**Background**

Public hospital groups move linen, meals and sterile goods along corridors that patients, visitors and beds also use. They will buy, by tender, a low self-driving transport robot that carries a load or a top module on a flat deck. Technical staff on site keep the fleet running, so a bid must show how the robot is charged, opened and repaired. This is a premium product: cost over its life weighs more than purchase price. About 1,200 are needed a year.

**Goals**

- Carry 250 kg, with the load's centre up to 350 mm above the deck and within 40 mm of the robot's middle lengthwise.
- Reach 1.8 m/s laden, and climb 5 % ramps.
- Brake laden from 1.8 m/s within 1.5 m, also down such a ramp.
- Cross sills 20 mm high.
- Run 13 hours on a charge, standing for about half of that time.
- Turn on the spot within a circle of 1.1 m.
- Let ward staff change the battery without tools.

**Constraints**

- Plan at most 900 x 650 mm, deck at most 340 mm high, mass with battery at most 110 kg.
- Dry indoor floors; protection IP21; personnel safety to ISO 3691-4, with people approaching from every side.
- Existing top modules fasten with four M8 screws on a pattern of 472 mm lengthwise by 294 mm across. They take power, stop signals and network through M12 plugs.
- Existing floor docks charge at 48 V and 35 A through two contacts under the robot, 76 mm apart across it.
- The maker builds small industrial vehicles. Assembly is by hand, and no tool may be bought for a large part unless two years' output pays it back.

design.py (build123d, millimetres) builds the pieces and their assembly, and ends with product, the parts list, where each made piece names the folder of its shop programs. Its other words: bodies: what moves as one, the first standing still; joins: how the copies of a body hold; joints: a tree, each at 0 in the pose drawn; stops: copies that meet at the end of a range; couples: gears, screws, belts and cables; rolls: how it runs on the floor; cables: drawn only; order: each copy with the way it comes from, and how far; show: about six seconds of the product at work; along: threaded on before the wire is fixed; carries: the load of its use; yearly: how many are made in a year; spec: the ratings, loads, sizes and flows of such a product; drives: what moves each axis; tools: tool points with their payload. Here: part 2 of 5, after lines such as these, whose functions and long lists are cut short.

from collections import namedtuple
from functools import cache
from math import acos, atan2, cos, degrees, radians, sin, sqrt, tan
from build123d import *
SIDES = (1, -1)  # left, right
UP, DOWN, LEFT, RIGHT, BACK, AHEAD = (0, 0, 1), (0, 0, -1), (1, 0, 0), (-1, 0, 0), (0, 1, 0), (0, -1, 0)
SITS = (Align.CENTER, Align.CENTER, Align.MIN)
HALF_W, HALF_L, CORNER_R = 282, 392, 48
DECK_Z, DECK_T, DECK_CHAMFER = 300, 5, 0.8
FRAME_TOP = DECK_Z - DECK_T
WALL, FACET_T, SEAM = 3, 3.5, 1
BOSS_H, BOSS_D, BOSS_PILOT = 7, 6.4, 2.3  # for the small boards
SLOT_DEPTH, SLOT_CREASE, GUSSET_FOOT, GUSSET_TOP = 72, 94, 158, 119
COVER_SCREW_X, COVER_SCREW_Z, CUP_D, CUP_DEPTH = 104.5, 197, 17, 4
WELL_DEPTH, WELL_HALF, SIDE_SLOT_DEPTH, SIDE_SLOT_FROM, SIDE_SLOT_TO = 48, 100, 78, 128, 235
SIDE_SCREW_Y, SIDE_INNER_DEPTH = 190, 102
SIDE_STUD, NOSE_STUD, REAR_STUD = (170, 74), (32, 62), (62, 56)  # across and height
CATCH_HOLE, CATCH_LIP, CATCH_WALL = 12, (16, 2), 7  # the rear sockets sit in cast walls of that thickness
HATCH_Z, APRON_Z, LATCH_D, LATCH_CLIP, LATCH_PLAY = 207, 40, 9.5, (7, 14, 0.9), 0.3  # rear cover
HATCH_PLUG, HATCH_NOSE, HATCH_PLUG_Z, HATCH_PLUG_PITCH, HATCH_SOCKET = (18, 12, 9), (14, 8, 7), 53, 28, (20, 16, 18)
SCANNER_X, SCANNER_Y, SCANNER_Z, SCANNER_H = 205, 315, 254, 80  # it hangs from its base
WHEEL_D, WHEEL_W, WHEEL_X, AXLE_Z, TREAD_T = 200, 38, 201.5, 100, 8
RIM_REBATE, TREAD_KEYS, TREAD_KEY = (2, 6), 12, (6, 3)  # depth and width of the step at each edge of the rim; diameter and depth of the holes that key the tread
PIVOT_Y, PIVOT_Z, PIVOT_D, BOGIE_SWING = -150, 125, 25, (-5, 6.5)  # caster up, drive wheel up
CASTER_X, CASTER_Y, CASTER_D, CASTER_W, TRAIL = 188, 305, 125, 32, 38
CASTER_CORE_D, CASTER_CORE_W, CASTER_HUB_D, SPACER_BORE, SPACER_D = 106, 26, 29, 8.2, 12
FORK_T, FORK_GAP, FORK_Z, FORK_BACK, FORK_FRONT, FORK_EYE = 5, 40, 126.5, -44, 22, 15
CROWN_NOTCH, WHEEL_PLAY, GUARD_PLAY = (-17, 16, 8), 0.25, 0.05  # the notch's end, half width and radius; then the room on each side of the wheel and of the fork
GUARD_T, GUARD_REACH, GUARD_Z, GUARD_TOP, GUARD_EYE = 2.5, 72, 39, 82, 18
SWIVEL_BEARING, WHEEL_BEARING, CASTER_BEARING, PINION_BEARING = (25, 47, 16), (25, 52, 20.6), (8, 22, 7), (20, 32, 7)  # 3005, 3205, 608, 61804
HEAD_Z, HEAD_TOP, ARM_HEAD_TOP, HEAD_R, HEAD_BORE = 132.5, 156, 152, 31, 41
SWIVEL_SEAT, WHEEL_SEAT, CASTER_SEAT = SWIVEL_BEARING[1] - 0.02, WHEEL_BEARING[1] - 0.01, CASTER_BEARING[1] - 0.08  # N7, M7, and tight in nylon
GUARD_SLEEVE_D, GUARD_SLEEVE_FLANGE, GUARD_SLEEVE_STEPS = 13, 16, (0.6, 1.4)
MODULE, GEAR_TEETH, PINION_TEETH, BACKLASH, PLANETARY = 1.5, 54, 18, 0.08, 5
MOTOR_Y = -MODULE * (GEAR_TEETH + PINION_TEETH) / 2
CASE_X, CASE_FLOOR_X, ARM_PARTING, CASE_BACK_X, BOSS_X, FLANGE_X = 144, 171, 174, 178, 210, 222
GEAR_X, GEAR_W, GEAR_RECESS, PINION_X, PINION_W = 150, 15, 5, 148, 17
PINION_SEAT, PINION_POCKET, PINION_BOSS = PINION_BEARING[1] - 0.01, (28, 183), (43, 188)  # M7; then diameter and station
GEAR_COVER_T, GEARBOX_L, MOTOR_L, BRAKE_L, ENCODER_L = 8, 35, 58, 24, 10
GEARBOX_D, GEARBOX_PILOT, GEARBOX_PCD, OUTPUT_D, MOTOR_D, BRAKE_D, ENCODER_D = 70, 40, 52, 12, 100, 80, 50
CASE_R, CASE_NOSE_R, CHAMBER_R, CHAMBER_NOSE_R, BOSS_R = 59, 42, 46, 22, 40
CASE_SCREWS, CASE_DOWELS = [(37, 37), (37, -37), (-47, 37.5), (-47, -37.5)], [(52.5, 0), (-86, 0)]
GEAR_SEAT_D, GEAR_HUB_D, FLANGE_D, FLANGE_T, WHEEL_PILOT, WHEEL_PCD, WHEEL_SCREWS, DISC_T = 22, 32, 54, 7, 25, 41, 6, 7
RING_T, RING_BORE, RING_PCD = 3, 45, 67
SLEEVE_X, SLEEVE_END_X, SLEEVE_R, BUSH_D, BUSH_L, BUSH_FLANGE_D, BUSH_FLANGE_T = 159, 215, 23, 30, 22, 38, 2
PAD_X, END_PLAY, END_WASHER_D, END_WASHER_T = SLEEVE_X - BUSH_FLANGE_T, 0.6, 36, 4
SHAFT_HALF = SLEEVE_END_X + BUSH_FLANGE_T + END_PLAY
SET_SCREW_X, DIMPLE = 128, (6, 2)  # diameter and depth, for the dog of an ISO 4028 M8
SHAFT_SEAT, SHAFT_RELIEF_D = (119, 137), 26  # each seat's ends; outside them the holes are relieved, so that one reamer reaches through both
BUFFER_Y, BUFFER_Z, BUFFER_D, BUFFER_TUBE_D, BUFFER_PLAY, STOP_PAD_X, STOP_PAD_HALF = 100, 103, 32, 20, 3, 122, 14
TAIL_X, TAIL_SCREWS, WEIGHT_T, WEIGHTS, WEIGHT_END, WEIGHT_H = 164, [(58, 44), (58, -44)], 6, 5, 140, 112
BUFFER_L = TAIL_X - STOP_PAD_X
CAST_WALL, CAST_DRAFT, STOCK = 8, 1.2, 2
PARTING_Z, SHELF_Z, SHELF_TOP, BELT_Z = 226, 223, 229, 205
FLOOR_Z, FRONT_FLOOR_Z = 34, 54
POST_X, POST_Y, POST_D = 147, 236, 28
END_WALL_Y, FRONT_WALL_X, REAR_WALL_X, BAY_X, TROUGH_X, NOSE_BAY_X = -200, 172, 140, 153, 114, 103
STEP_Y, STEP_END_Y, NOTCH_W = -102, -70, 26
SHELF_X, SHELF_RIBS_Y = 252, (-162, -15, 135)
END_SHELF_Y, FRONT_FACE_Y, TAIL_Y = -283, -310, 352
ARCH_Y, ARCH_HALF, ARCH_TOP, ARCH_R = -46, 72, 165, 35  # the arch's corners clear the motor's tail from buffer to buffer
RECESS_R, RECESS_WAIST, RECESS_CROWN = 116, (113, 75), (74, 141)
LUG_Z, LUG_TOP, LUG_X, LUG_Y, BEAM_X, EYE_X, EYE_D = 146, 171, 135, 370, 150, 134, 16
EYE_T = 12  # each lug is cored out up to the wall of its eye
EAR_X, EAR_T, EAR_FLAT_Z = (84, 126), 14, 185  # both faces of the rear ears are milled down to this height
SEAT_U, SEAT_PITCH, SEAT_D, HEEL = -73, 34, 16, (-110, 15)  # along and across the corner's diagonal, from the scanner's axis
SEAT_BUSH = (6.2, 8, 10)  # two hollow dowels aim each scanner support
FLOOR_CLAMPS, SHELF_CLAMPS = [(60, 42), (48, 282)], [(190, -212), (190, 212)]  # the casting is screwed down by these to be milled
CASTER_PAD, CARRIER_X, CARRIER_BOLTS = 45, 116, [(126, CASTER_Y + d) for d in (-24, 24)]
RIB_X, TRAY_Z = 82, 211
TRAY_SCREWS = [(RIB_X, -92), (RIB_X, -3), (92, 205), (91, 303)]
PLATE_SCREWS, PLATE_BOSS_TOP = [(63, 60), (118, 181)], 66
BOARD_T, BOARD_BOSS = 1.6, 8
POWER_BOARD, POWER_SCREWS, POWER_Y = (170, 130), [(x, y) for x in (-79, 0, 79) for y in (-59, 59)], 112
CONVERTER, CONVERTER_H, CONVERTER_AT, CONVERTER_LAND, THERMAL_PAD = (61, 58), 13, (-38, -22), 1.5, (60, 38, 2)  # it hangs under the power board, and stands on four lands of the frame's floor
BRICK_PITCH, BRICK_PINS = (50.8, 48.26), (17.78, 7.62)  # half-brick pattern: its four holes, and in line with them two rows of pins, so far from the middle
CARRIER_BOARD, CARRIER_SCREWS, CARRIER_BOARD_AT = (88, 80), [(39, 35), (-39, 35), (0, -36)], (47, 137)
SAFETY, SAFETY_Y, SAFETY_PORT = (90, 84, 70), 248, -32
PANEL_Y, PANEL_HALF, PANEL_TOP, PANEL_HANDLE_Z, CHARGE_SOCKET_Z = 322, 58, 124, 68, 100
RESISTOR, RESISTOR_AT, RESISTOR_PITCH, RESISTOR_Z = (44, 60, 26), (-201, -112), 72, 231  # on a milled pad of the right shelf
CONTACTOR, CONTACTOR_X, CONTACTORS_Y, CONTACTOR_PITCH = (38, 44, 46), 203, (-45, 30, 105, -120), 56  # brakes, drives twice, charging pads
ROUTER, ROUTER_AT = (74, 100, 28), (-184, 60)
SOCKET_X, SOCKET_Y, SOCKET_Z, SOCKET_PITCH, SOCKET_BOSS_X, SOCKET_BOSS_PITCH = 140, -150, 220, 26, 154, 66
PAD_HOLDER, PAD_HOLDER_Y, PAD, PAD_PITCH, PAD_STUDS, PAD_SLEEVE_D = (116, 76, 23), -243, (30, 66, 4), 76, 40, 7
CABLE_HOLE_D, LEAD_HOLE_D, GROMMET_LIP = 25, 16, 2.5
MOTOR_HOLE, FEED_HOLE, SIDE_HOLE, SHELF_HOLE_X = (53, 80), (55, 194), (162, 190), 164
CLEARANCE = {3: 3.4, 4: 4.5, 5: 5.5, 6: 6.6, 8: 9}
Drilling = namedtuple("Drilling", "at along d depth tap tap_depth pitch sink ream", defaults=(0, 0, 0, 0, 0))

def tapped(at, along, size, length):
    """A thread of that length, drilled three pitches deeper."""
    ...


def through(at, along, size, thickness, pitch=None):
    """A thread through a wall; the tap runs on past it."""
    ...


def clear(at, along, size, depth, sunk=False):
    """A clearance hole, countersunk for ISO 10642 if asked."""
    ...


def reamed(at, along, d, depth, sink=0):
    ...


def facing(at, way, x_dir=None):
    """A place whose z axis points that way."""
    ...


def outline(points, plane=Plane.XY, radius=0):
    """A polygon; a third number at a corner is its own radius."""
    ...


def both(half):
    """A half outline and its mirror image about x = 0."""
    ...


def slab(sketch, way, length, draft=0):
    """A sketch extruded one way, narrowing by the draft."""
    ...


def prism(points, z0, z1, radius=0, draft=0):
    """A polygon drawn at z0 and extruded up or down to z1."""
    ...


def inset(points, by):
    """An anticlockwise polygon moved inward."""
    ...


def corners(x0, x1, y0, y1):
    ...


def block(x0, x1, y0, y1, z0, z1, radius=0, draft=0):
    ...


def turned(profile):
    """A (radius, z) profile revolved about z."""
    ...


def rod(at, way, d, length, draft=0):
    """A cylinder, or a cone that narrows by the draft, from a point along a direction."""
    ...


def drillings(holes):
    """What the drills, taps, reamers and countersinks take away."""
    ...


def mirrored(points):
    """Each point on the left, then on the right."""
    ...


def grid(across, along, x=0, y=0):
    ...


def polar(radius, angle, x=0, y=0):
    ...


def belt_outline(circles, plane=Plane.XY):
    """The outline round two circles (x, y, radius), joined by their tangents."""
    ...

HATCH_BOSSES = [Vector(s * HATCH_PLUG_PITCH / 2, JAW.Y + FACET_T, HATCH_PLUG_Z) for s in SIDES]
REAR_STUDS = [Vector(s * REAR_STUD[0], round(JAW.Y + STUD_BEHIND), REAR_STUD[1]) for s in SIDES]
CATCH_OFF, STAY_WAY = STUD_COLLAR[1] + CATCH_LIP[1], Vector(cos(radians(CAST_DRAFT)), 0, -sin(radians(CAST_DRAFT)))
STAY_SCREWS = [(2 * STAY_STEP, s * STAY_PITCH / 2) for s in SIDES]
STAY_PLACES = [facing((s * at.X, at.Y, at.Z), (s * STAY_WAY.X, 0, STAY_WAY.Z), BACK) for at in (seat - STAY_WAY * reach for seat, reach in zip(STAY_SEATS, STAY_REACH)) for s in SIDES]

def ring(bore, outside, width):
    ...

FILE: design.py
@cache
def nut(d, flats, high, collar=0):
    with BuildPart() as part:
        with BuildSketch():
            RegularPolygon(flats / 2, 6, major_radius=False)
        extrude(amount=high)
        Cylinder(flats / 2 - 0.4, high + collar, align=SITS)
        Cylinder(d / 2, high + collar, align=SITS, mode=Mode.SUBTRACT)
    return part.part


@cache
def dowel(d, length):
    return turned([(0, 0), (d / 2 - 0.4, 0), (d / 2, 0.8), (d / 2, length - 0.8), (d / 2 - 0.4, length), (0, length)])


def race(bearing):
    bore, outside, _ = bearing
    return round(bore + 0.32 * (outside - bore), 1)


def inner_ring(bearing):
    return ring(bearing[0], race(bearing), bearing[2])


def outer_ring(bearing):
    """With its balls and seals."""
    r0, r1, lip, width = race(bearing) / 2 + 0.05, bearing[1] / 2, 0.43 * bearing[1], bearing[2]
    return turned([(r0, 0.3), (lip, 0.3), (lip, 0), (r1, 0), (r1, width), (lip, width), (lip, width - 0.3), (r0, width - 0.3)])


@cache
def shaft_key(width, length):
    """DIN 6885 A, lying along z on x = 0."""
    with BuildPart() as part:
        with BuildSketch(Plane.YZ):
            SlotOverall(length, width, rotation=90)
        extrude(amount=width)
    return part.part


# ================================================================ Casters
# A caster is drawn about its swivel axis, rolling toward +x; its wheel is drawn about z.
AXLE = (-TRAIL, CASTER_D / 2)
FORK_TOP, FORK_HALF = FORK_Z + FORK_T, FORK_GAP / 2 + FORK_T
GUARD_HALF = FORK_HALF + GUARD_PLAY + GUARD_T
KINGPIN_COLLAR, CLIP_GROOVE, CLIP_T = 30, 23.9, 1.2
KINGPIN_SPIGOT, WELD_CHAMFER = 22, 4  # the chamfer is welded full, all round and flush with the crown, with the journal in a copper chill
SWIVEL_TOP = HEAD_Z + SWIVEL_BEARING[2]


def channel(half, thickness, radius, z0, z1, plane):
    """The section of a folded U, half wide outside, from the outer face of its web at z0 to the ends of its legs at z1."""
    way = 1 if z1 > z0 else -1
    return outline(both([(half, z0, radius + thickness), (half, z1), (half - thickness, z1), (half - thickness, z0 + way * thickness, radius)]), plane)


FORK_HOLES = [Drilling((AXLE[0], -FORK_HALF, AXLE[1]), BACK, CASTER_BEARING[0] + 0.2, 2 * FORK_HALF)]
GUARD_HOLES = [Drilling((AXLE[0], -GUARD_HALF, AXLE[1]), BACK, CASTER_BEARING[0] + 0.5, 2 * GUARD_HALF)]
CROWN_CUT = [(FORK_BACK - 3, -CROWN_NOTCH[1]), *[(CROWN_NOTCH[0], s * CROWN_NOTCH[1], CROWN_NOTCH[2]) for s in (-1, 1)], (FORK_BACK - 3, CROWN_NOTCH[1])]


def make_caster_fork(holes=True):
    """Its crown is notched over the wheel, so that grit passes."""
    (x, z), knee = AXLE, FORK_Z - 2 * FORK_T
    with BuildPart() as part:
        extrude(channel(FORK_HALF, FORK_T, FORK_T, FORK_TOP, z - FORK_EYE, Plane.YZ), amount=CASTER_D / 2, both=True)
        with BuildSketch(Plane.XZ) as leg:
            with BuildLine():
                eye = ThreePointArc(*[polar(FORK_EYE, a, x, z) for a in (171, 250, 320)])
                Polyline(eye @ 1, (FORK_FRONT, knee), (FORK_FRONT, FORK_TOP), (FORK_BACK, FORK_TOP), (FORK_BACK, knee), eye @ 0)
            make_face()
        extrude(leg.sketch, amount=FORK_HALF, both=True, mode=Mode.INTERSECT)
        add(rod((0, 0, FORK_Z), UP, KINGPIN_SPIGOT + 0.2, FORK_T), mode=Mode.SUBTRACT)
        if holes:
            add([prism(CROWN_CUT, knee, FORK_TOP), *drillings(FORK_HOLES)], mode=Mode.SUBTRACT)
    return part.part


def make_foot_guard(holes=True):
    x, z = AXLE
    with BuildPart() as part:
        extrude(channel(GUARD_HALF, GUARD_T, GUARD_T, x + GUARD_REACH, x - GUARD_EYE, Plane((0, 0, 0), x_dir=BACK, z_dir=DOWN)), amount=-GUARD_TOP)
        with BuildSketch(Plane.XZ) as cheek:
            with BuildLine():
                eye = ThreePointArc(*[polar(GUARD_EYE, a, x, z) for a in (90, 180, 263)])
                Polyline(eye @ 1, (x + 45, GUARD_Z), (x + GUARD_REACH, GUARD_Z), (x + GUARD_REACH, GUARD_TOP), (x + 28, GUARD_TOP), (x + 18, z + 8), (x + 11, z + GUARD_EYE), eye @ 0)
            make_face()
            fillet(cheek.vertices().sort_by_distance((x + 18, z + 8, 0))[0], 3)
        extrude(cheek.sketch, amount=CASTER_W, both=True, mode=Mode.INTERSECT)
        if holes:
            add(drillings(GUARD_HOLES), mode=Mode.SUBTRACT)
    return part.part


def kingpin_profile():
    """z = 0 is the top of the fork's crown. The journal is ground to 25 k5, with a groove for a DIN 471 clip."""
    spigot, journal, seat, top = KINGPIN_SPIGOT / 2, SWIVEL_BEARING[0] / 2 + 0.005, HEAD_Z - FORK_TOP, SWIVEL_TOP - FORK_TOP
    return [(0, top + 3), (journal - 0.6, top + 3), (journal, top + 2.4), (journal, top + CLIP_T + 0.1), (CLIP_GROOVE / 2, top + CLIP_T + 0.1), (CLIP_GROOVE / 2, top), (journal, top),
            (journal, seat), (KINGPIN_COLLAR / 2, seat), (KINGPIN_COLLAR / 2, 0), (spigot, 0), (spigot, WELD_CHAMFER - FORK_T), (spigot - WELD_CHAMFER, -FORK_T), (0, -FORK_T)]


def make_kingpin():
    return turned(kingpin_profile())


def make_circlip():
    with BuildPart() as part:
        add(ring(CLIP_GROOVE, CLIP_GROOVE + 6.5, CLIP_T))
        Box(20, 3, CLIP_T, align=(Align.MIN, Align.CENTER, Align.MIN), mode=Mode.SUBTRACT)
    return part.part


BEARING_SPAN = CASTER_W / 2 - CASTER_BEARING[2]  # from the wheel's middle to each bearing


def caster_seat(stock=0):
    """A wheel bearing's seat, from its lead-in to its shoulder; it is bored after moulding."""
    seat, shoulder = CASTER_SEAT / 2 - stock, BEARING_SPAN + stock
    return [(seat + 0.4, CASTER_W / 2), (seat, CASTER_W / 2 - 0.5), (seat, shoulder), (CASTER_SEAT / 2 - 1.1, shoulder)]


def make_caster_core(stock=0):
    rim, hub, half, web = CASTER_CORE_D / 2, CASTER_HUB_D / 2, CASTER_CORE_W / 2, 1.8
    with BuildPart() as part:
        add(turned([(CASTER_SEAT / 2 - 1.3, 0), (rim, 0), (rim - 0.25, half), (rim - 3, half), (rim - 3.4, web, 1), (hub, web, 1), (hub - 0.3, CASTER_W / 2), *caster_seat(stock)]))
        with BuildSketch(Plane.XY.offset(web - 1)):
            with PolarLocations((rim + hub - 3) / 2, 8):
                Rectangle(rim - hub, 2.8)
        extrude(amount=half - web, taper=1)
        mirror(about=Plane.XY)
    return part.part


def make_caster_tread():
    rim, half, flank = CASTER_CORE_D / 2, CASTER_W / 2, CASTER_CORE_D / 2 + 4
    with BuildPart() as part:
        with BuildSketch(Plane.XZ):
            with BuildLine():
                Polyline((CASTER_D / 2, 0), (rim, 0), (rim - 0.25, CASTER_CORE_W / 2), (rim - 0.1, half), (flank, half))
                EllipticalCenterArc((flank, 0), CASTER_D / 2 - flank, half, start_angle=0, arc_size=90)
            make_face()
            mirror(about=Plane.XZ)
        revolve(axis=Axis.Z)
    return part.part


FORK_SPACE = (FORK_GAP - CASTER_W) / 2 - WHEEL_PLAY  # the wheel slides in freely, and the axle's nut then draws the legs onto its sleeves with 300 N


def make_thread_guard():
    """A dished disc on each side of the wheel, pressed onto its sleeve and shut in by the fork. z = 0 is the bearing's face."""
    hole, back, high, edge = GUARD_SLEEVE_D / 2 - 0.05, GUARD_SLEEVE_STEPS[1], FORK_SPACE - 0.1, CASTER_CORE_D / 2 - 1
    return turned([(hole, back), (26, back), (30, -2.2), (edge, -2.2), (edge - 0.1, -0.3), (31, -0.3), (27, 3.3), (10, 3.3), (9.4, high), (hole, high)])


def guard_sleeve_profile():
    """Carries the axle bolt's load from the fork to the bearing's inner ring."""
    (nose, flange), seat = GUARD_SLEEVE_STEPS, GUARD_SLEEVE_D / 2
    return [(SPACER_BORE / 2, FORK_SPACE), (seat - 0.3, FORK_SPACE), (seat, FORK_SPACE - 0.3), (seat, flange), (GUARD_SLEEVE_FLANGE / 2, flange), (GUARD_SLEEVE_FLANGE / 2, nose),
            (SPACER_D / 2, nose), (SPACER_D / 2, 0), (SPACER_BORE / 2, 0)]


def make_guard_sleeve():
    return turned(guard_sleeve_profile())


def make_axle_spacer():
    return ring(SPACER_BORE, SPACER_D, 2 * BEARING_SPAN)


def swivel_seat(x, y):
    """The seat of a swivel bearing, bored from below; the load presses the bearing against its shoulder."""
    r = SWIVEL_SEAT / 2
    return Pos(x, y) * turned([(0, HEAD_Z - 3), (r + 0.5, HEAD_Z - 3), (r + 0.5, HEAD_Z), (r, HEAD_Z + 0.5), (r, SWIVEL_TOP), (HEAD_BORE / 2, SWIVEL_TOP), (HEAD_BORE / 2, HEAD_TOP + 5), (0, HEAD_TOP + 5)])


CARRIER_THREADS = [through((x - CASTER_X, y - CASTER_Y, HEAD_TOP), DOWN, 8, HEAD_TOP - HEAD_Z) for x, y in CARRIER_BOLTS]


def carrier_outline(plane=Plane.XY):
    root, half = CARRIER_X - CASTER_X, 36
    with BuildSketch(plane) as sketch:
        with BuildLine():
            nose = ThreePointArc(*[polar(HEAD_R, a) for a in (-86, 0, 86)])
            Polyline(nose @ 1, (root, half), (root, -half), nose @ 0)
        make_face()
        fillet(sketch.vertices().group_by(Axis.X)[0], 8)
    return sketch.sketch


def make_caster_carrier():
    """Holds a rear caster under the frame's beam"""
    with BuildPart() as part:
        extrude(carrier_outline(Plane.XY.offset(HEAD_Z)), amount=HEAD_TOP - HEAD_Z, dir=UP)
        add([swivel_seat(0, 0), *drillings(CARRIER_THREADS)], mode=Mode.SUBTRACT)
    return part.part


# ================================================================ Bogies and drives
# Round pieces are drawn about z, which points outward along their axle; x then points to the rear.
RING_SCREWS = [polar(RING_PCD / 2, 45 + 90 * k) for k in range(4)]
WHEEL_BOLTS = [polar(WHEEL_PCD / 2, 360 * k / WHEEL_SCREWS) for k in range(WHEEL_SCREWS)]
GEARBOX_SCREWS = [polar(GEARBOX_PCD / 2, 45 + 90 * k) for k in range(4)]
BEARING_X, BEARING_SHOULDER, SPOT_D, SPOT_X, DOWEL = BOSS_X - WHEEL_BEARING[2], 46, 12, CASE_BACK_X - 1, (6, 16)
COVER_X, PINION_END_X = CASE_X - GEAR_COVER_T, CASE_FLOOR_X + PINION_BEARING[2]
PINION_L = PINION_END_X - PINION_X
IRON_DRAFT = 1.5


def arm_holes(s):
    """By use, for the left (1) or right (-1) arm."""
    on = lambda x, p: (s * x, p[0], AXLE_Z + p[1])
    return {"ring": [tapped(on(BOSS_X, p), (-s, 0, 0), 4, 10) for p in RING_SCREWS],
            "case": [clear(on(CASE_X, p), (s, 0, 0), 6, CASE_BACK_X - CASE_X + 1) for p in CASE_SCREWS],
            "dowel": [reamed(on(CASE_X, p), (s, 0, 0), DOWEL[0] - 0.02, DOWEL[1] / 2 + 1) for p in CASE_DOWELS],
            "tail": [tapped(on(TAIL_X, p), (s, 0, 0), 8, 19) for p in TAIL_SCREWS]}


@cache
def arm_casting():
    """The left arm as it leaves the sand: gear case, two bearing bosses, sleeve, caster head and weight tail."""
    parting = Plane.YZ.offset(ARM_PARTING)
    head_y, under, top = -CASTER_Y, HEAD_Z - STOCK - 1, ARM_HEAD_TOP + 0.5
    beam = [(head_y + 20, HEAD_Z + 1), (head_y + 56, HEAD_Z + 1, 20), (PIVOT_Y - 35, PIVOT_Z - 20, 30), (PIVOT_Y, PIVOT_Z - 20), (PIVOT_Y, PIVOT_Z + 20), (PIVOT_Y - 50, HEAD_TOP, 40), (head_y + 60, HEAD_TOP, 40),
            (head_y + 20, top - 1.5)]
    web = [(PIVOT_Y, PIVOT_Z - 21), (MOTOR_Y - 16, AXLE_Z - 33), (MOTOR_Y - 16, AXLE_Z + 36), (PIVOT_Y, PIVOT_Z + 21)]
    with BuildPart() as part:
        for sketch, inner, outer in [(belt_outline([(0, AXLE_Z, CASE_R), (MOTOR_Y, AXLE_Z, CASE_NOSE_R)], parting), CASE_X - STOCK, CASE_BACK_X),
                                     (outline(beam, parting), 163, 190), (outline(web, parting), 163, 180),
                                     (outline(corners(24, 68, AXLE_Z - WEIGHT_H / 2 + 2, AXLE_Z + WEIGHT_H / 2 - 2), parting, 10), TAIL_X - STOCK, 179)]:
            add([slab(sketch, LEFT, outer - ARM_PARTING, IRON_DRAFT), slab(sketch, RIGHT, ARM_PARTING - inner, IRON_DRAFT)])
        add(rod((ARM_PARTING, 0, AXLE_Z), LEFT, 2 * BOSS_R + 2, BOSS_X + STOCK - ARM_PARTING, IRON_DRAFT))
        add(rod((ARM_PARTING, MOTOR_Y, AXLE_Z), LEFT, PINION_BOSS[0], PINION_BOSS[1] - ARM_PARTING, IRON_DRAFT))
        add(rod((ARM_PARTING, PIVOT_Y, PIVOT_Z), LEFT, 2 * SLEEVE_R + 1, SLEEVE_END_X + STOCK - ARM_PARTING, IRON_DRAFT))
        add(rod((ARM_PARTING, PIVOT_Y, PIVOT_Z), RIGHT, 2 * SLEEVE_R + 1, ARM_PARTING - SLEEVE_X + STOCK, IRON_DRAFT))
        with BuildPart():
            x0, x1 = CASTER_X - HEAD_R, CASTER_X + HEAD_R
            plan = [(x0, head_y - HEAD_R, 10), (ARM_PARTING, head_y - HEAD_R - 0.5), (x1, head_y - HEAD_R + 1, 24), (x1, head_y + HEAD_R - 1, 24), (ARM_PARTING, head_y + HEAD_R + 0.5), (x0, head_y + HEAD_R, 10)]
            add(prism(plan, under - 1, top + 1))
            lean = lambda x: abs(x - ARM_PARTING) * tan(radians(IRON_DRAFT))
            section = [*[(x, under + lean(x)) for x in (x0 - 1, ARM_PARTING, x1 + 1)], *[(x, top - lean(x)) for x in (x1 + 1, ARM_PARTING, x0 - 1)]]
            extrude(outline(section, Plane.XZ.offset(CASTER_Y)), amount=2 * HEAD_R, both=True, mode=Mode.INTERSECT)
        with BuildPart(mode=Mode.SUBTRACT) as chamber:
            add(slab(belt_outline([(0, AXLE_Z, CHAMBER_R + 1), (MOTOR_Y, AXLE_Z, CHAMBER_NOSE_R + 1)], Plane.YZ.offset(CASE_X - STOCK)), LEFT, CASE_FLOOR_X - CASE_X + STOCK, 2))
            fillet(chamber.faces().sort_by(Axis.X)[-1].edges(), 3)
        add([rod((ARM_PARTING, 0, AXLE_Z), way, BEARING_SHOULDER - 5, 40, -2) for way in (LEFT, RIGHT)], mode=Mode.SUBTRACT)
    return part.part

@cache
def make_left_arm():
    axle, pivot, seat = facing((0, 0, AXLE_Z), LEFT), facing((0, PIVOT_Y, PIVOT_Z), LEFT), WHEEL_SEAT / 2
    bush, small, (pocket, floor) = BUSH_D / 2, PINION_SEAT / 2, PINION_POCKET
    with BuildPart() as part:
        add(arm_casting())
        add([block(CASE_X - 5, CASE_X, -110, 70, 30, 170), facing((TAIL_X - 5, 0, AXLE_Z), LEFT) * ring(2 * CASE_R + 6, 180, 5) & block(0, HALF_W, 20, 100, 0, DECK_Z)], mode=Mode.SUBTRACT)
        add(axle * turned([(0, CASE_X), (BEARING_SHOULDER / 2, CASE_X), (BEARING_SHOULDER / 2, BEARING_X), (seat, BEARING_X), (seat, BOSS_X - 0.5), (seat + 0.5, BOSS_X), (BOSS_R + 3, BOSS_X), (BOSS_R + 3, BOSS_X + 5), (0, BOSS_X + 5)]), mode=Mode.SUBTRACT)
        add(pivot * turned([(0, SLEEVE_X - 5), (SLEEVE_R + 3, SLEEVE_X - 5), (SLEEVE_R + 3, SLEEVE_X), (bush + 0.5, SLEEVE_X), (bush, SLEEVE_X + 0.5), (bush, SLEEVE_END_X - 0.5), (bush + 0.5, SLEEVE_END_X),
                            (SLEEVE_R + 3, SLEEVE_END_X), (SLEEVE_R + 3, SLEEVE_END_X + 5), (0, SLEEVE_END_X + 5)]), mode=Mode.SUBTRACT)
        add(facing((0, MOTOR_Y, AXLE_Z), LEFT) * turned([(0, CASE_FLOOR_X), (small + 0.5, CASE_FLOOR_X), (small, CASE_FLOOR_X + 0.5), (small, PINION_END_X), (pocket / 2, PINION_END_X), (pocket / 2, floor), (0, floor)]), mode=Mode.SUBTRACT)
        add([rod((SPOT_X, y, AXLE_Z + z), LEFT, SPOT_D, 5) for y, z in CASE_SCREWS], mode=Mode.SUBTRACT)
        add([swivel_seat(CASTER_X, -CASTER_Y), block(CASTER_X - 40, CASTER_X + 40, -CASTER_Y - 40, -CASTER_Y + 40, HEAD_Z - 6, HEAD_Z)], mode=Mode.SUBTRACT)
        add(drillings([h for holes in arm_holes(1).values() for h in holes]), mode=Mode.SUBTRACT)
    return part.part


def make_right_arm():
    with BuildPart() as part:
        add(make_left_arm())
        mirror(about=Plane.YZ, mode=Mode.REPLACE)
    return part.part


def bush_profile():
    """z = 0 is the back of the flange. Pressed into 30 H7, which closes its bore to a running fit on the shaft's 25 h6."""
    bore, body, flange = PIVOT_D / 2 + 0.05, BUSH_D / 2 + 0.035, BUSH_FLANGE_D / 2
    return [(bore + 0.5, -BUSH_FLANGE_T), (flange, -BUSH_FLANGE_T), (flange, 0), (body, 0), (body, BUSH_L - 1), (body - 0.4, BUSH_L), (bore + 0.5, BUSH_L), (bore, BUSH_L - 0.5), (bore, 0.5 - BUSH_FLANGE_T)]


def make_pivot_bush():
    return turned(bush_profile())


SHAFT_HOLES = [h for s in SIDES for h in (tapped((0, 0, s * SHAFT_HALF), (0, 0, -s), 8, 20), Drilling((PIVOT_D / 2, 0, s * SET_SCREW_X), RIGHT, *DIMPLE))]
SHAFT_LEAD_IN = [(PIVOT_D / 2, SHAFT_HALF - 2), (PIVOT_D / 2 - 0.4, SHAFT_HALF)]


def make_cross_shaft():
    """It is ground to length. The set screws' dogs stand in its two dimples, which centres it and leaves each bogie its end play."""
    with BuildPart() as part:
        add(turned([(0, -SHAFT_HALF), *[(r, -z) for r, z in reversed(SHAFT_LEAD_IN)], *SHAFT_LEAD_IN, (0, SHAFT_HALF)]))
        add(drillings(SHAFT_HOLES), mode=Mode.SUBTRACT)
    return part.part


def make_end_washer():
    return ring(CLEARANCE[8], END_WASHER_D, END_WASHER_T)


def make_buffer():
    """The bogie's stop: rubber on a steel tube, which an M10 screw clamps to the frame. It stands in a slot of the weights, 250 behind the pivot."""
    return turned([(BUFFER_TUBE_D / 2, BUFFER_L - WEIGHTS * WEIGHT_T), (BUFFER_D / 2, BUFFER_L - WEIGHTS * WEIGHT_T, 1), (BUFFER_D / 2, BUFFER_L, 1), (BUFFER_TUBE_D / 2, BUFFER_L)])


SHAFT_END = GEAR_X + GEAR_RECESS + 0.5 - FLANGE_X
GEAR_KEY, GEAR_KEY_DEEP, GEAR_KEY_AT, PINION_KEY, PINION_KEY_DEEP = (6, 22), 3.5, -50, (4, 25), 2.5
WHEEL_THREADS = [through((*p, 0), DOWN, 6, FLANGE_T) for p in WHEEL_BOLTS]
GEAR_THREAD = tapped((0, 0, SHAFT_END), UP, 8, 20)


def wheel_shaft_profile():
    """z = 0 is the face that the wheel sits on. The journal is ground to 25 k5 and the gear's seat to 22 g6; the wheel's pilot is turned."""
    seat, journal, pilot, step, shoulder = GEAR_SEAT_D / 2 - 0.01, WHEEL_BEARING[0] / 2 + 0.005, WHEEL_PILOT / 2 - 0.015, BEARING_X + 0.6 - FLANGE_X, BOSS_X - FLANGE_X
    return [(0, SHAFT_END), (seat - 0.7, SHAFT_END), (seat, SHAFT_END + 0.7), (seat, step), (journal - 0.6, step), (journal, step + 0.6), (journal, shoulder), (GEAR_HUB_D / 2, shoulder),
            (GEAR_HUB_D / 2, -FLANGE_T), (FLANGE_D / 2 - 0.5, -FLANGE_T), (FLANGE_D / 2, 0.5 - FLANGE_T), (FLANGE_D / 2, 0), (pilot, 0), (pilot, DISC_T - 1), (pilot - 1, DISC_T), (0, DISC_T)]


def make_wheel_shaft():
    with BuildPart() as part:
        add(turned(wheel_shaft_profile()))
        add(Pos(GEAR_SEAT_D / 2 - GEAR_KEY_DEEP, 0, GEAR_KEY_AT) * shaft_key(*GEAR_KEY), mode=Mode.SUBTRACT)
        add(drillings([*WHEEL_THREADS, GEAR_THREAD]), mode=Mode.SUBTRACT)
    return part.part


def toothed(teeth):
    """A 20 degree involute wheel with a tooth on x."""
    pitch, pressure = MODULE * teeth / 2, radians(20)
    base, tip, root = pitch * cos(pressure), pitch + MODULE, pitch - 1.25 * MODULE
    involute = lambda r: tan(acos(base / r)) - acos(base / r)
    half = lambda r: degrees((radians(90) * MODULE - BACKLASH) / 2 / pitch + involute(pitch) - involute(max(r, base)))
    start = max(base, root + 0.3 * MODULE)
    radii, foot, edges = (start, (start + tip) / 2, tip), half(start) + degrees(0.2 * MODULE / root), []
    for k in range(teeth):
        a, b = 360 * k / teeth, 360 * (k + 1) / teeth
        for s in SIDES:
            edges += [Edge.make_three_point_arc(*[polar(r, a + s * half(r)) for r in radii]), Edge.make_line(polar(root, a + s * foot), polar(start, a + s * half(start)))]
        edges += [Edge.make_three_point_arc(*[polar(tip, a + s * half(tip)) for s in (-1, 0, 1)]), Edge.make_three_point_arc(*[polar(root, t) for t in (a + foot, (a + b) / 2, b - foot)])]
    return Face(Wire(edges))


def gear_profile():
    """The blank; z = 0 is its inner face, and its long hub clamps the wheel bearing's inner ring."""
    tip, bore, hub, end = MODULE * (GEAR_TEETH / 2 + 1), GEAR_SEAT_D / 2, GEAR_HUB_D / 2, BEARING_X - GEAR_X
    recess = END_WASHER_D / 2 + 1
    return [(recess, 0), (tip, 0), (tip, GEAR_W), (hub, GEAR_W), (hub, end), (bore + 0.5, end), (bore, end - 0.5), (bore, GEAR_RECESS), (recess, GEAR_RECESS)]


def pinion_profile():
    """Its journal, ground to 20 g6, slides into a bearing in the arm, so that the gearbox's shaft isn't bent by the mesh."""
    tip, bore, journal, neck = MODULE * (PINION_TEETH / 2 + 1), OUTPUT_D / 2, PINION_BEARING[0] / 2 - 0.005, MODULE * (PINION_TEETH / 2 - 1.5)
    shoulder = CASE_FLOOR_X - PINION_X - 0.5
    return [(bore + 0.5, 0), (tip, 0), (tip, PINION_W), (neck, PINION_W), (neck, shoulder), (journal, shoulder), (journal, PINION_L - 0.6), (journal - 0.6, PINION_L), (bore, PINION_L), (bore, 0.5)]


GEAR_KEYWAY, PINION_KEYWAY = GEAR_SEAT_D / 2 + 2.8, OUTPUT_D / 2 + 1.8  # DIN 6885, from the axis


def gear(profile, teeth, key, keyway):
    with BuildPart() as part:
        extrude(toothed(teeth), amount=50, dir=UP)
        add(turned([(r + (r > MODULE * teeth / 2), z) for r, z in profile]), mode=Mode.INTERSECT)
        add(block(0, keyway, -key[0] / 2, key[0] / 2, 0, 50), mode=Mode.SUBTRACT)
    return part.part


def make_wheel_gear():
    return gear(gear_profile(), GEAR_TEETH, GEAR_KEY, GEAR_KEYWAY)


def make_pinion():
    return gear(pinion_profile(), PINION_TEETH, PINION_KEY, PINION_KEYWAY)


RING_HOLES = [clear((*p, RING_T), DOWN, 4, RING_T, True) for p in RING_SCREWS]


def make_bearing_ring(holes=True):
    with BuildPart() as part:
        add(ring(RING_BORE, 2 * BOSS_R + 2, RING_T))
        if holes:
            add(drillings(RING_HOLES), mode=Mode.SUBTRACT)
    return part.part


COVER_HOLES = {"gearbox": [clear((MOTOR_Y + x, y, GEAR_COVER_T), DOWN, 5, GEAR_COVER_T, True) for x, y in GEARBOX_SCREWS],
               "case": [through((*p, GEAR_COVER_T), DOWN, 6, GEAR_COVER_T) for p in CASE_SCREWS],
               "dowel": [reamed((*p, GEAR_COVER_T), DOWN, DOWEL[0] + 0.02, GEAR_COVER_T + 1) for p in CASE_DOWELS]}


def gear_cover_blank(hole=GEARBOX_PILOT - 2):
    with BuildPart() as part:
        extrude(belt_outline([(0, 0, CASE_R - 1), (MOTOR_Y, 0, CASE_NOSE_R - 1)]), amount=GEAR_COVER_T, dir=UP)
        add(rod((MOTOR_Y, 0, 0), UP, hole, GEAR_COVER_T), mode=Mode.SUBTRACT)
    return part.part


def make_gear_cover():
    """Closes the gear case, which is packed with grease; the joint takes flange sealant."""
    with BuildPart() as part:
        add(gear_cover_blank(GEARBOX_PILOT + 0.02))  # the gearbox's 40 h7 pilot
        add(drillings([h for holes in COVER_HOLES.values() for h in holes]), mode=Mode.SUBTRACT)
    return part.part


RIM_R, HUB_FACE, HUB_FACE_R = WHEEL_D / 2 - TREAD_T, FLANGE_X - WHEEL_X, 31
RIM_HOLES = [clear((*p, HUB_FACE), UP, 6, DISC_T) for p in WHEEL_BOLTS]
RIM_KEYS = [Drilling((*polar(RIM_R, a), 0), (*polar(-1, a), 0), *TREAD_KEY) for a in (360 * k / TREAD_KEYS for k in range(TREAD_KEYS))]
RIM_INSIDE, RIM_LAND = RIM_R - 7.5, RIM_R - 10  # its edges are faced in to this radius


def rim_casting():
    """A dish that overhangs the bearing boss, with stock on its outside and both edges; z = 0 is the middle of the tread."""
    half, top, outside = WHEEL_W / 2, HUB_FACE + DISC_T, RIM_R + STOCK
    return turned([(0, half - 0.1), (BOSS_R + 4, half - 0.1, 10), (RIM_INSIDE - 1.5, half - 8, 5), (RIM_INSIDE, -half - STOCK), (outside, -half - STOCK), (outside + 1, half),
                   (outside + 0.8, half + STOCK), (RIM_LAND + 2, half + STOCK), (RIM_LAND + 1, half), (RIM_LAND - 1, half), (BOSS_R + 5, top, 16), (0, top)])


def rim_seat(way):
    """The tread's seat, from one edge up over its step."""
    (deep, wide), half = RIM_REBATE, WHEEL_W / 2
    return [(RIM_R - deep, way * half), (RIM_R - deep, way * (half - wide)), (RIM_R, way * (half - wide - 0.5))]


def make_wheel_rim():
    half, beyond = WHEEL_W / 2, RIM_R + 3 * STOCK
    with BuildPart() as part:
        add(rim_casting())
        add(turned([(RIM_LAND, half), *rim_seat(1), *rim_seat(-1)[::-1], (RIM_LAND, -half), (RIM_LAND, -half - 3), (beyond, -half - 3), (beyond, half + 3), (RIM_LAND, half + 3)]), mode=Mode.SUBTRACT)
        add([rod((0, 0, HUB_FACE), DOWN, 2 * HUB_FACE_R, 3), rod((0, 0, 0), UP, WHEEL_PILOT, 40), *drillings(RIM_HOLES + RIM_KEYS)], mode=Mode.SUBTRACT)
    return part.part


def make_drive_tread():
    """Bonded to the primed rim. Its two lips keep it from walking off, and its twelve studs alone bear the peak 674 N, at 2 N/mm2."""
    half = WHEEL_W / 2
    with BuildPart() as part:
        add(turned([(WHEEL_D / 2 - 0.5, -half, 3), (WHEEL_D / 2, 0), (WHEEL_D / 2 - 0.5, half, 3), *rim_seat(1), *rim_seat(-1)[::-1]]))
        add(drillings(RIM_KEYS))
    return part.part


def stop_slot():
    """The buffer meets one end of it at each end of the bogie's swing."""
    arm = Vector(BUFFER_Y - PIVOT_Y, BUFFER_Z - PIVOT_Z)
    ends = [arm.rotate(Axis.Z, -angle) + Vector(PIVOT_Y, PIVOT_Z - AXLE_Z) for angle in BOGIE_SWING]
    return belt_outline([(*tuple(a + (b - a).normalized() * BUFFER_PLAY)[:2], BUFFER_D / 2 + BUFFER_PLAY) for a, b in (ends, ends[::-1])])


def make_traction_weight():
    """Shaped round the gear case."""
    with BuildPart() as part:
        with BuildSketch():
            add(outline([(44, -WEIGHT_H / 2, 3), (WEIGHT_END, -WEIGHT_H / 2, 24), (WEIGHT_END, WEIGHT_H / 2, 24), (44, WEIGHT_H / 2, 3)]))
            Circle(CASE_R + 4, mode=Mode.SUBTRACT)
            add(stop_slot(), mode=Mode.SUBTRACT)
            with Locations(TAIL_SCREWS):
                Circle(CLEARANCE[8] / 2, mode=Mode.SUBTRACT)
        extrude(amount=WEIGHT_T)
    return part.part


# The bought gearmotor, part by part; z = 0 is the gearbox's flange.
MOTOR_FACE = -GEARBOX_L
BRAKE_FACE = MOTOR_FACE - MOTOR_L
ENCODER_FACE = BRAKE_FACE - BRAKE_L
OUTPUT_END, OUTPUT_KEY_AT = PINION_END_X - 0.3 - COVER_X, PINION_X + PINION_L / 2 - COVER_X


def make_gearbox():
    r = GEARBOX_D / 2
    with BuildPart() as part:
        add(turned([(8.6, 7), (GEARBOX_PILOT / 2 - 0.5, 7), (GEARBOX_PILOT / 2, 6.5), (GEARBOX_PILOT / 2, 0), (r, 0), (r, MOTOR_FACE + 6), (r + 6, MOTOR_FACE + 6), (r + 6, MOTOR_FACE),
                    (r - 8, MOTOR_FACE), (r - 8, -12), (8.6, -12)]))
        add([rod((*p, 0), DOWN, 5, 11) for p in GEARBOX_SCREWS], mode=Mode.SUBTRACT)
    return part.part


def make_gearbox_output():
    """Planet carrier and output shaft."""
    r, shoulder = OUTPUT_D / 2 - 0.005, PINION_X - COVER_X
    with BuildPart() as part:
        add(turned([(0, OUTPUT_END), (r - 0.4, OUTPUT_END), (r, OUTPUT_END - 0.4), (r, shoulder), (8.55, shoulder), (8.55, -12.05), (GEARBOX_D / 2 - 8.5, -12.05),
                    (GEARBOX_D / 2 - 8.5, MOTOR_FACE + 1), (6.1, MOTOR_FACE + 1), (6.1, -16), (0, -16)]))
        add([rod((0, 0, OUTPUT_END), DOWN, 4, 12), Pos(OUTPUT_D / 2 - PINION_KEY_DEEP, 0, OUTPUT_KEY_AT) * shaft_key(*PINION_KEY)], mode=Mode.SUBTRACT)
    return part.part


def make_motor_stator():
    r = MOTOR_D / 2
    with BuildPart() as part:
        add(turned([(6.05, MOTOR_FACE), (r, MOTOR_FACE, 3), (r, BRAKE_FACE, 3), (6.05, BRAKE_FACE), (6.05, BRAKE_FACE + 9), (29, BRAKE_FACE + 9), (29, MOTOR_FACE - 9), (6.05, MOTOR_FACE - 9)]))
        with Locations([(0, 0, MOTOR_FACE - 14 - 6 * k) for k in range(4)]):
            add(ring(MOTOR_D - 4, MOTOR_D + 1, 2.5), mode=Mode.SUBTRACT)
    return part.part


def make_motor_rotor():
    """With its shaft, which carries the sun gear at one end, and brake disc and encoder at the other."""
    return turned([(0, -17), (6, -17), (6, MOTOR_FACE - 9.05), (28.5, MOTOR_FACE - 9.05), (28.5, BRAKE_FACE + 9.05), (6, BRAKE_FACE + 9.05), (6, BRAKE_FACE - 2), (30, BRAKE_FACE - 2), (30, BRAKE_FACE - 6),
                   (6, BRAKE_FACE - 6), (6, ENCODER_FACE), (3, ENCODER_FACE), (3, ENCODER_FACE - 6), (0, ENCODER_FACE - 6)])


def make_brake():
    r = BRAKE_D / 2
    return turned([(31, BRAKE_FACE), (r, BRAKE_FACE), (r, ENCODER_FACE, 2), (7, ENCODER_FACE), (7, BRAKE_FACE - 6.2), (31, BRAKE_FACE - 6.2)])


def make_encoder():
    return turned([(7, ENCODER_FACE), (ENCODER_D / 2, ENCODER_FACE), (ENCODER_D / 2, ENCODER_FACE - ENCODER_L, 3), (0, ENCODER_FACE - ENCODER_L), (0, ENCODER_FACE - 7), (7, ENCODER_FACE - 7)])


# ================================================================ Frame
WALL_PLAN = both([(100, END_WALL_Y), (POST_X - 7, -POST_Y - 4), (FRONT_WALL_X, 14 - POST_Y), (FRONT_WALL_X, STEP_Y), (REAR_WALL_X, STEP_END_Y), (REAR_WALL_X, POST_Y + 8)])
BAY_PLAN = both([(100, END_WALL_Y), (128, END_WALL_Y - 28), (BAY_X, END_WALL_Y - 16), (BAY_X, STEP_Y + 2)])
BOARD_Y, BOARD_Z = END_WALL_Y - BOARD_BOSS, FLOOR_Z + CAST_WALL + CONVERTER_LAND + CONVERTER_H
REAR_EAR_Y, EAR_Y = HALF_L - SLOT_DEPTH - CUP_DEPTH - WALL - LATCH_CLIP[2], -FRONT_FACE_Y - EAR_T
SIDE_BOSS_X, SIDE_BOSS_Z, PAD_HALF, PAD_TOP = HALF_W - SIDE_SLOT_DEPTH - CUP_DEPTH - WALL, 188, 24, 176
SEAT_SPOTS = [(SEAT_U, SEAT_PITCH / 2), (SEAT_U, -SEAT_PITCH / 2), HEEL]  # a corner's load presses on the first two and lifts the heel
SEATS = [polar(v, 135, *polar(u, 45, SCANNER_X, SCANNER_Y)) for u, v in SEAT_SPOTS]
SEAT_HOLES = [((i * x, j * y), i != j and k > 0) for i, j in ((1, -1), (-1, 1), (-1, -1), (1, 1)) for k, (x, y) in enumerate(SEATS)]  # and whether it has a dowel
BUSH_DEEP, HATCH_SOCKET_Y = SEAT_BUSH[2] / 2, -HATCH_BOSSES[0].Y - BOSS_H - HATCH_PLUG[2] - HATCH_SOCKET[1] / 2
SOCKET_BOSSES = [(SOCKET_BOSS_X, SOCKET_Y + s * SOCKET_BOSS_PITCH / 2) for s in SIDES]
CARRIER_BOSSES = mirrored([(CARRIER_BOARD_AT[0] + x, CARRIER_BOARD_AT[1] + z) for x, z in CARRIER_SCREWS])
CONVERTER_SCREWS = grid(*BRICK_PITCH, *CONVERTER_AT)
POWER_BOSSES, CONVERTER_LANDS = ([(x, POWER_Y + y) for x, y in screws] for screws in (POWER_SCREWS, CONVERTER_SCREWS))
CATCH_Y = -REAR_STUDS[0].Y - CATCH_OFF
HOLDER_SCREWS = grid(28, PAD_HOLDER[1] - 18, 0, PAD_HOLDER_Y)
FLOOR_TOP, END_SHELF_TOP, BOSS_TOP = FLOOR_Z + CAST_WALL, FRONT_FLOOR_Z + CAST_WALL, PIVOT_Z + 25
FRAME_HOLES = {
    "deck": [tapped((*p, FRAME_TOP), DOWN, 8, 23)._replace(sink=10) for p in grid(2 * POST_X, 2 * POST_Y)],  # sunk, so that the heads land on the deck alone
    "clamp": [*[clear((*p, FLOOR_Z), UP, 6, CAST_WALL + 1) for p in mirrored(FLOOR_CLAMPS)], *[clear((*p, SHELF_TOP), DOWN, 6, CAST_WALL) for p in mirrored(SHELF_CLAMPS)]],
    "seat bush": [reamed((*p, SCANNER_Z), DOWN, SEAT_BUSH[1] - 0.02, BUSH_DEEP, SEAT_BUSH[1] + 0.6)._replace(depth=BUSH_DEEP + 0.1) for p, dowelled in SEAT_HOLES if dowelled],
    "seat": [tapped((*p, SCANNER_Z), DOWN, 6, 21) for p, _ in SEAT_HOLES],
    "socket plate": [tapped((*p, SOCKET_Z), DOWN, 4, 8) for p in mirrored(SOCKET_BOSSES)],
    "tray": [tapped((*p, TRAY_Z), DOWN, 4, 10) for p in mirrored(TRAY_SCREWS)],
    # Each side is relieved and rough drilled from outside; then one drill and one reamer go through both seats from the left, 296 deep
    "shaft": [*[Drilling((s * PAD_X, PIVOT_Y, PIVOT_Z), (-s, 0, 0), d, PAD_X - x, sink=sink) for s in SIDES for d, x, sink in ((PIVOT_D - 1, SHAFT_SEAT[0] - 2, 0), (SHAFT_RELIEF_D, SHAFT_SEAT[1], SHAFT_RELIEF_D + 1))],
              reamed((PAD_X, PIVOT_Y, PIVOT_Z), RIGHT, PIVOT_D + 0.03, PAD_X + SHAFT_SEAT[1] + 1)],
    "set screw": [tapped((s * SET_SCREW_X, PIVOT_Y, BOSS_TOP), DOWN, 8, 16) for s in SIDES],
    "buffer": [through((s * STOP_PAD_X, BUFFER_Y, BUFFER_Z), (-s, 0, 0), 10, 19) for s in SIDES],
    "carrier": [clear((*p, LUG_TOP), DOWN, 8, LUG_TOP - HEAD_TOP, True) for p in mirrored(CARRIER_BOLTS)],
    "side cover": [tapped((x, y, COVER_SCREW_Z), (-x / abs(x), 0, 0), 6, 15) for x, y in grid(2 * SIDE_BOSS_X, 2 * SIDE_SCREW_Y)],
    "front cover": [through((s * COVER_SCREW_X, FRONT_FACE_Y, COVER_SCREW_Z), BACK, 6, EAR_T) for s in SIDES],
    "front plate": [through((x, FRONT_FACE_Y, z), BACK, 5, EAR_T) for x, z in mirrored(PLATE_SCREWS)],
    "latch": [Drilling((s * COVER_SCREW_X, REAR_EAR_Y, COVER_SCREW_Z), AHEAD, 8.5, REAR_EAR_Y - EAR_Y + 1) for s in SIDES],
    "catch": [Drilling((s * REAR_STUD[0], CATCH_Y, REAR_STUD[1]), AHEAD, CATCH_HOLE, CATCH_WALL + 1) for s in SIDES],
    "stay": [through((place * Pos(*p)).position, -place.z_axis.direction, 5, CAST_WALL) for place in STAY_PLACES for p in STAY_SCREWS],
    "eye": [Drilling((s * EYE_X, -LUG_Y, (LUG_Z + LUG_TOP) / 2), BACK, EYE_D, EYE_T + 2) for s in SIDES],
    "power board": [tapped((*p, BOARD_Z), DOWN, 3, 8) for p in POWER_BOSSES],
    "converter": [through((*p, FLOOR_Z), UP, 3, CAST_WALL + CONVERTER_LAND) for p in CONVERTER_LANDS],
    "carrier board": [tapped((x, BOARD_Y, z), BACK, 3, 8) for x, z in CARRIER_BOSSES],
    "safety": [through((s * (SAFETY[0] / 2 + 6), SAFETY_Y, FLOOR_TOP), DOWN, 4, CAST_WALL) for s in SIDES],
    "hatch socket": [through((s * (HATCH_SOCKET[0] / 2 + 6), HATCH_SOCKET_Y, FLOOR_TOP), DOWN, 4, CAST_WALL) for s in SIDES],
    "rear panel": [through((s * 36, PANEL_Y - 17, FLOOR_TOP), DOWN, 5, CAST_WALL) for s in SIDES],
    "contactor": [through((CONTACTOR_X, y + s * CONTACTOR_PITCH / 2, SHELF_TOP), DOWN, 4, CAST_WALL) for y in CONTACTORS_Y for s in SIDES],
    "router": [through((ROUTER_AT[0], ROUTER_AT[1] + s * (ROUTER[1] / 2 + 6), SHELF_TOP), DOWN, 4, CAST_WALL) for s in SIDES],
    "resistor": [through((RESISTOR_AT[0], RESISTOR_AT[1] + s * RESISTOR_PITCH / 2, RESISTOR_Z), DOWN, 4, RESISTOR_Z - SHELF_Z) for s in SIDES],
    "pad holder": [clear((*p, END_SHELF_TOP), DOWN, 4, CAST_WALL + 1) for p in HOLDER_SCREWS],
    "cables": [*[Drilling((x, y, END_SHELF_TOP), DOWN, LEAD_HOLE_D, CAST_WALL + 1) for x, y in grid(PAD_PITCH, PAD_STUDS, 0, PAD_HOLDER_Y)],
               *[Drilling((x, END_WALL_Y, z), BACK, CABLE_HOLE_D, depth) for x, z, depth in mirrored([(*MOTOR_HOLE, 88), (*FEED_HOLE, 12)])],
               *[Drilling((s * TROUGH_X, *SIDE_HOLE), (-s, 0, 0), CABLE_HOLE_D, 10) for s in SIDES],
               *[Drilling((s * SHELF_HOLE_X, SIDE_HOLE[0], SHELF_TOP), DOWN, CABLE_HOLE_D, CAST_WALL + 1) for s in SIDES]]}


def hanging(points, z0, z1, radius=0):
    return prism(points, z0, z1, radius, CAST_DRAFT)


@cache
def arch(wall):
    """The room for the left motor, open below and toward its wheel."""
    with BuildPart() as part:
        plan = corners(CAST_WALL / 2 - wall, HALF_W, ARCH_Y - ARCH_HALF - wall, ARCH_Y + ARCH_HALF + wall)
        add(prism(plan, FLOOR_Z - 10, ARCH_TOP + wall, ARCH_R + wall + 8, CAST_DRAFT))
        fillet(part.faces().sort_by(Axis.Z)[-1].edges(), ARCH_R + wall)
    return part.part


@cache
def caster_recess(y, wall):
    with BuildPart() as part:
        with BuildSketch(Plane.XZ):
            with BuildLine():
                waist, crown = (RECESS_WAIST[0] + wall, RECESS_WAIST[1]), (RECESS_CROWN[0] + wall / 2, RECESS_CROWN[1] + wall)
                Polyline(crown, (0, crown[1]), (0, FLOOR_Z - 10), (RECESS_R + wall, FLOOR_Z - 10))
                flank = Line((RECESS_R + wall, FLOOR_Z - 10), waist)
                TangentArc(waist, crown, tangent=flank % 1)
            make_face()
        revolve(axis=Axis.Z)
    return Pos(CASTER_X, y) * part.part


@cache
def tub(wall):
    """The left half of the trough and the shaft bay: their outside with the nose bay, or with a wall their room."""
    with BuildPart() as part:
        add(hanging(inset(BAY_PLAN, wall), PARTING_Z, FRONT_FLOOR_Z + wall, 10 - wall / 2))
        add(hanging(corners(-10, TROUGH_X - wall, ARCH_Y - ARCH_HALF - CAST_WALL + wall, TAIL_Y + 4 + 4 * wall), PARTING_Z, FLOOR_Z + wall))
        if not wall:
            add(hanging(corners(-10, NOSE_BAY_X, FRONT_FACE_Y - 3, END_WALL_Y + 6), LUG_TOP, FRONT_FLOOR_Z))
        add([arch(wall), *[caster_recess(s * CASTER_Y, wall) for s in SIDES]], mode=Mode.SUBTRACT)
        split(bisect_by=Plane.YZ, keep=Keep.TOP)
    return part.part


def nose_room():
    with BuildPart() as part:
        add(hanging(corners(-10, NOSE_BAY_X - CAST_WALL, -HALF_L, END_WALL_Y + 10), LUG_TOP + 1, END_SHELF_TOP))
        add([hanging(BAY_PLAN, PARTING_Z, FLOOR_Z, 10), caster_recess(-CASTER_Y, CAST_WALL)], mode=Mode.SUBTRACT)
    return part.part


def rib_foot(y, length):
    x = FRONT_WALL_X if y < STEP_Y else REAR_WALL_X
    return block(x, x + length, y - 3.5, y + 3.5, PARTING_Z, SHELF_TOP + 9, 2.5, 2.5)

LUG_PLAN = [(NOSE_BAY_X - 3, END_WALL_Y - 20), (NOSE_BAY_X - 3, FRONT_FACE_Y), (NOSE_BAY_X, FRONT_FACE_Y - 6), (NOSE_BAY_X, 22 - LUG_Y), (EYE_X - 15, -LUG_Y), (EYE_X + 17, -LUG_Y),
            (EYE_X + 17, 18 - LUG_Y), (LUG_X, 34 - LUG_Y), (LUG_X, -POST_Y - 20), (POST_X - 2, -POST_Y - 12), (POST_X - 2, -POST_Y - 2)]  # its root runs in under the post, which feeds it
LUG_POCKETS = [[(NOSE_BAY_X + 6, FRONT_FACE_Y - 4), (NOSE_BAY_X + 6, 24 - LUG_Y), (EYE_X - 16, EYE_T - LUG_Y), (EYE_X + 14, EYE_T - LUG_Y, 3), (LUG_X - 7, 32 - LUG_Y), (LUG_X - 7, FRONT_FACE_Y - 4)],
               [(NOSE_BAY_X + 6, 6 - POST_Y), (NOSE_BAY_X + 6, 4 - EAR_Y), (LUG_X - 7, 4 - EAR_Y), (LUG_X - 7, -2 - POST_Y)]]
BEAM_PLAN = corners(TROUGH_X - 4, BEAM_X, POST_Y - 6, LUG_Y)
# A buffer's pad is a bulge of the trough's wall: solid round its thread, and above that a channel that is open to the inside
STOP_PAD_PLAN = corners(TROUGH_X - 4 * CAST_WALL, STOP_PAD_X + STOCK + 2.5, BUFFER_Y - STOP_PAD_HALF - 2, BUFFER_Y + STOP_PAD_HALF + 2)


def frame_outside():
    """Left half: belt, upper walls, ribbed shelf, lug, beam, the pads of shaft and buffer, and the side cover's bosses."""
    shelf = corners(POST_X - 10, SHELF_X, -POST_Y, POST_Y)
    solids = [hanging(WALL_PLAN, PARTING_Z, z, 10) for z in (BELT_Z, FRAME_TOP + STOCK)] + [prism(shelf, PARTING_Z, z, 5, 5) for z in (SHELF_Z, SHELF_TOP)]
    solids += [block(SHELF_X - 22, SHELF_X - 1, 14 - POST_Y, POST_Y - 14, SHELF_TOP, SHELF_TOP + 3, 4, 10), hanging(LUG_PLAN, LUG_TOP, LUG_Z), hanging(BEAM_PLAN, LUG_TOP, HEAD_TOP - STOCK, 5)]
    for y in SHELF_RIBS_Y:
        x = FRONT_WALL_X if y < STEP_Y else REAR_WALL_X
        solids += [block(x - 6, x + 8, y - 8, y + 8, PARTING_Z, FRAME_TOP - 4, 0, 2.5), rib_foot(y, 38 if y < STEP_Y else 14)]
    solids.append(hanging(corners(BAY_X - 6, PAD_X + STOCK + 2.5, PIVOT_Y - PAD_HALF, PIVOT_Y + PAD_HALF), PARTING_Z - 8, PIVOT_Z - PAD_HALF))
    solids.append(hanging(STOP_PAD_PLAN, BELT_Z + 2, BUFFER_Z - STOP_PAD_HALF, 3))
    return solids + [hanging(corners(REAR_WALL_X - 2 + 30 * (y < 0), SIDE_BOSS_X + STOCK + 0.5, y - 7, y + 7), PARTING_Z, SIDE_BOSS_Z) for y in (-SIDE_SCREW_Y, SIDE_SCREW_Y)]


def frame_posts():
    """Left half: the posts that carry the deck, each with the three seats of a corner arm or scanner support."""
    solids = []
    for j in SIDES:
        post = (POST_X, j * POST_Y)
        solids += [Pos(*post) * turned([(0, LUG_TOP - 2), (POST_D / 2, LUG_TOP - 2), (POST_D / 2 + 1.2, PARTING_Z), (POST_D / 2 - 0.4, FRAME_TOP + STOCK), (0, FRAME_TOP + STOCK)])]
        for x, y in SEATS:
            web = belt_outline([(*post, SEAT_D / 2 + 2), (x, j * y, SEAT_D / 2 + 1)], Plane.XY.offset(PARTING_Z))
            solids += [slab(web, UP, SCANNER_Z - 3 - PARTING_Z, CAST_DRAFT), slab(web, DOWN, PARTING_Z - SHELF_Z, CAST_DRAFT), rod((x, j * y, SCANNER_Z - 3), UP, SEAT_D, 3 + STOCK, CAST_DRAFT)]
    return solids


def frame_rooms():
    """Left half: the compartments, the open ends, the cable notch, the lug's pockets and the channel over the buffer."""
    top = FRAME_TOP + STOCK
    upper = [(x, y + 40 * (y > 0)) for x, y in inset(WALL_PLAN, CAST_WALL + 0.5)]
    tail = outline([(POST_Y + 8, top), (POST_Y + 8, BELT_Z), (POST_Y + 30, LUG_TOP), (HALF_L, LUG_TOP), (HALF_L, top)], Plane.YZ)
    notch = facing(((FRONT_WALL_X + REAR_WALL_X - 5) / 2, (STEP_Y + STEP_END_Y - 5) / 2, top), UP, (1, 1, 0))
    return [tub(CAST_WALL), nose_room(), hanging(upper, top, TRAY_Z, 5), slab(tail, LEFT, BEAM_X), block(0, TROUGH_X, TAIL_Y, HALF_L, 0, HEAD_TOP - STOCK),
            prism([(0, FRONT_FACE_Y), (NOSE_BAY_X - 3, FRONT_FACE_Y), (NOSE_BAY_X, FRONT_FACE_Y - 6), (0, FRONT_FACE_Y - 6)], 0, LUG_TOP), block(0, LUG_X, -HALF_L, FRONT_FACE_Y, 0, LUG_Z),
            block(-10, PLATE_SCREWS[0][0] - 11, -HALF_L, END_SHELF_Y, 0, END_SHELF_TOP + 5, 6), notch * block(-12, 12, -NOTCH_W / 2, NOTCH_W / 2, 0, SHELF_TOP + 3 - top, 0, 2),
            *[prism(pocket, LUG_TOP, LUG_Z + 7, 5, 3) for pocket in LUG_POCKETS], hanging(inset(STOP_PAD_PLAN, CAST_WALL), TRAY_Z, BUFFER_Z + STOP_PAD_HALF, 5)]
